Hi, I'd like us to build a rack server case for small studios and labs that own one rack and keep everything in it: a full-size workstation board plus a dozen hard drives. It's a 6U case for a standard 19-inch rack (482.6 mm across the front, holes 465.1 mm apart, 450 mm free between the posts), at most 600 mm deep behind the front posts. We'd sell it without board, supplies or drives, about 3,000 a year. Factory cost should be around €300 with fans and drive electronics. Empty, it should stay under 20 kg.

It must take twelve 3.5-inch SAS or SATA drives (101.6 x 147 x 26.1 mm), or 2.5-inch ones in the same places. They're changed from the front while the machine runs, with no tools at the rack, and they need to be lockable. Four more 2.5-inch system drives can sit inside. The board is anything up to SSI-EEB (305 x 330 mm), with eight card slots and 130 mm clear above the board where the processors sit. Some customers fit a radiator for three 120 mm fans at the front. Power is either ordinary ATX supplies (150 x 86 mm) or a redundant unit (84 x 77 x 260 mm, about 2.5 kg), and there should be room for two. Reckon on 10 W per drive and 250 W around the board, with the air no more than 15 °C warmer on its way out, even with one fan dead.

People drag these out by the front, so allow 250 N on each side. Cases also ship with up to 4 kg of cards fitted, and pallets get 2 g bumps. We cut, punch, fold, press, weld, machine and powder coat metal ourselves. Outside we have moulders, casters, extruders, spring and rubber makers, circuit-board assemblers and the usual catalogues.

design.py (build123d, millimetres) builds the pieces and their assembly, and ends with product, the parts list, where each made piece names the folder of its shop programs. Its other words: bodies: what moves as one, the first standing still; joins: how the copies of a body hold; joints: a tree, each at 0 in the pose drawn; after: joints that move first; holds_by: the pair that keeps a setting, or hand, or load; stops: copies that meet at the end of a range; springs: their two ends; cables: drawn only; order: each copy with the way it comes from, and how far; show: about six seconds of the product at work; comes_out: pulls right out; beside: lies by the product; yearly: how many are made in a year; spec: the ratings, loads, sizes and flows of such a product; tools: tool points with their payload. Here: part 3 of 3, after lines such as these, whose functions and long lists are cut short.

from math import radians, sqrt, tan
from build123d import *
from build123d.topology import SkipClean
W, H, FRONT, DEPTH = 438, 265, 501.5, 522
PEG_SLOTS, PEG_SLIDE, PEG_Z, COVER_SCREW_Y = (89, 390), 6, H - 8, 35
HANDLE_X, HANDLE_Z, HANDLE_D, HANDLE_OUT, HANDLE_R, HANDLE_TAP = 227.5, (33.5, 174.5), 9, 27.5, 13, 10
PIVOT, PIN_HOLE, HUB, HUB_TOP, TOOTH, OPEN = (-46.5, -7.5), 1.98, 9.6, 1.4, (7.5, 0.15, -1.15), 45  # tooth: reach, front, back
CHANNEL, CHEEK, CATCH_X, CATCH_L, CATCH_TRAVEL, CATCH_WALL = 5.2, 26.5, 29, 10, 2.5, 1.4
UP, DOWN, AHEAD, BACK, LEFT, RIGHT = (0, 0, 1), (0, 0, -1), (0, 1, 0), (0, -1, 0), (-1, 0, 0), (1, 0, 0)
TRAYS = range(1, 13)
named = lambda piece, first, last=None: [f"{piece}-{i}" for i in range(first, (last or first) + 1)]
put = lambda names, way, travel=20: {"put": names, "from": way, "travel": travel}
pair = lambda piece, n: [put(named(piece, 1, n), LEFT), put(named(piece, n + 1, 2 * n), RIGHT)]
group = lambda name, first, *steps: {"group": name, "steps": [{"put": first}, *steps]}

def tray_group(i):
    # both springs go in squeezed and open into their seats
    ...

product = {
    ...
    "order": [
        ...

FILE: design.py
        group("fans", ["Fan wall-1"], put(named("Grommet", 3, 4), AHEAD), *[put([f"Drive fan-{i}", f"Drive fan rotor-{i}"], AHEAD) for i in (1, 2, 3)],
              put(named("Finger guard", 1, 3), AHEAD), put(named("Guard screw", 1, 12), AHEAD), put(named("Drive fan screw", 1, 12), BACK)),
        put(named("Fan plug", 1, 3), BACK), put(["@fans"], UP, 100),
        group("ssd", ["SSD cage-1"], put(["SSD cage side-1"], DOWN), put(named("Cage rivet", 10, 11), RIGHT)), put(["@ssd"], UP, 100),
        put(named("Deck screw", 1, 16), DOWN), put(named("Sled", 1, 4), AHEAD, 108),
        group("rear", ["Rear wall-1"], put(["Supply blank-1"], AHEAD), put(["Supply adapter-1"], BACK), put(named("Rear screw", 1, 8), BACK),
              put(["Toothed washer-9"], BACK), put(["Earth screw-1"], BACK)),
        put(["@rear"], BACK, 30), put(named("Foot rivet", 1, 3), DOWN),
        group("left", ["Left wall-1"], put(["Left rail-1", "Right rail-2"], RIGHT), put(named("Rail rivet", 1, 6), LEFT)), put(["@left"], LEFT, 30),
        group("panel", ["Slot panel-1"], *[put([f"Rear fan-{i}", f"Rear fan rotor-{i}"], AHEAD) for i in (1, 2)], put(named("Fan screw", 1, 8), BACK)),
        put(["@panel"], RIGHT, 440),
        group("right", ["Right wall-1"], put(["Right rail-1", "Left rail-2"], LEFT), put(named("Rail rivet", 7, 12), RIGHT)), put(["@right"], RIGHT, 30),
        group("front", ["Front panel-1"], put(named("Cover lip", 1, 2), UP, 5), put(named("Control standoff", 1, 2), BACK), put(["USB ports-1"], BACK),
              *[put([f"Front fan-{i}", f"Front fan rotor-{i}"], BACK) for i in (1, 2, 3)], put(named("Fan screw", 9, 20), AHEAD),
              group("controls", ["Control board-1"], *[put([f"Switch-{i}", f"Button-{i}"], AHEAD) for i in (1, 2)], put(named("Lamp", 1, 4), AHEAD)),
              put(["@controls"], BACK), put(named("Control screw", 1, 2), BACK), put(named("Control screw", 3, 4), AHEAD)),
        put(["@front"], AHEAD, 30), put(["Front sill-1"], AHEAD, 30),
        *pair("Wall rivet", 10), put(named("Corner rivet", 1, 4), UP),
        put(["Holder bracket-1"], RIGHT), put(["Holder bracket-2"], LEFT), *pair("Holder screw", 2),
        {"put": named("Slot cover", 1, 8), "path": [[0, 0, -14], [0, 30, 0], [0, 0, -180]]}, put(["Slot shield-1"], DOWN, 10),
        put(named("Shield screw", 1, 2), BACK), put(named("Slot screw", 1, 8), DOWN),
        group("holder", ["Card holder-1"], put(named("Card foot", 1, 8), AHEAD), put(named("Foot screw", 1, 8), AHEAD)),
        put(["@holder"], DOWN, 60), put(named("Bar screw", 1, 2), DOWN),
        *[step for i, way in ((1, LEFT), (2, RIGHT)) for step in (
            group(f"ear {i}", [f"Rack ear-{i}"], put([f"Handle-{i}"], AHEAD), put(named("Handle screw", 2 * i - 1, 2 * i), BACK)), put([f"@ear {i}"], way))],
        *pair("Toothed washer", 4), *pair("Ear screw", 4), *pair("Side mesh", 1), *pair("Mesh screw", 4),
        put(named("Fan plug", 4, 8) + named("Mainboard plug", 1, 2) + named("Panel plug", 1, 6), DOWN),
        group("top", ["Top cover-1"], put(named("Cover pin", 1, 2), RIGHT), put(named("Cover pin", 3, 4), LEFT)),
        {"put": ["@top"], "path": [[0, -PEG_SLIDE, 0], [0, 0, -20]]}, *pair("Cover screw", 1),
        *map(tray_group, TRAYS), put([f"@tray {i}" for i in TRAYS], AHEAD, 180),  # they go in with levers open, which are shut last
        group("bottom", ["Bottom cover-1"], put(named("Cover lip", 3, 4), DOWN), put(named("Cover pin", 5, 6), LEFT), put(named("Cover pin", 7, 8), RIGHT)),
        put(["@bottom"], UP), put(named("Cover screw", 3, 4) + ["ATX adapter-1"], UP),
        group("door", ["Door-1"], put(named("Door pin", 1, 2), RIGHT), put(named("Door grip", 1, 2), DOWN), put(["Lock-1", "Lock plug-1"], UP, 25),
              *[put([n], DOWN) for n in ("Lock nut-1", "Lock cam-1", "Cam screw-1")]), put(["@door"], UP, 30),
    ],
    "beside": ["Bottom cover-1", "Door-1", "ATX adapter-1", *named("Cover screw", 3, 4)],
    "show": [
        {"move": {"catch 6": CATCH_TRAVEL, "catch 3": CATCH_TRAVEL}, "seconds": 0.5},
        {"move": {"lever 6": OPEN, "lever 3": OPEN}, "seconds": 0.5},
        {"move": {"tray 6": 140, "tray 3": 90}, "seconds": 1.2},
        {"move": {"tray 6": 0, "tray 3": 0}, "seconds": 1.2},
        {"move": {"lever 6": 0, "lever 3": 0}, "seconds": 0.5},
        {"move": {"catch 6": 0, "catch 3": 0, "lock": 90}, "seconds": 0.4},
        {"light": True, "move": {f"{n} fan {i}": 1080 for n, i in (("drive", 1), ("drive", 2), ("drive", 3), ("rear", 1), ("rear", 2), ("front", 1), ("front", 2), ("front", 3))}, "seconds": 1.7, "steady": True},
    ],

    "spec": {
        "mates": [["Rack ear-1", "rack 19 6U"], ["Tray pan-1", "drive 3.5 bay"], ["Slot cover-1", "PCIe bracket"],
                  ["Fan wall-1", "fan 80 seat"], ["Front panel-1", "fan 120 seat"]],
        "swap": {"pull": AHEAD, "grip": "Lever-6", "release": "catch 6", "tools": False},  # a fitted door is unlocked and taken off first
        "air": {"in": AHEAD, "watts": 370, "rise": 15},
        "volts": 12,
        "grams": 18500,
        "loads": [{"on": "Handle-2", "newtons": 250, "way": AHEAD, "at": [HANDLE_X, DEPTH + HANDLE_OUT, sum(HANDLE_Z) / 2]}],
    },
}
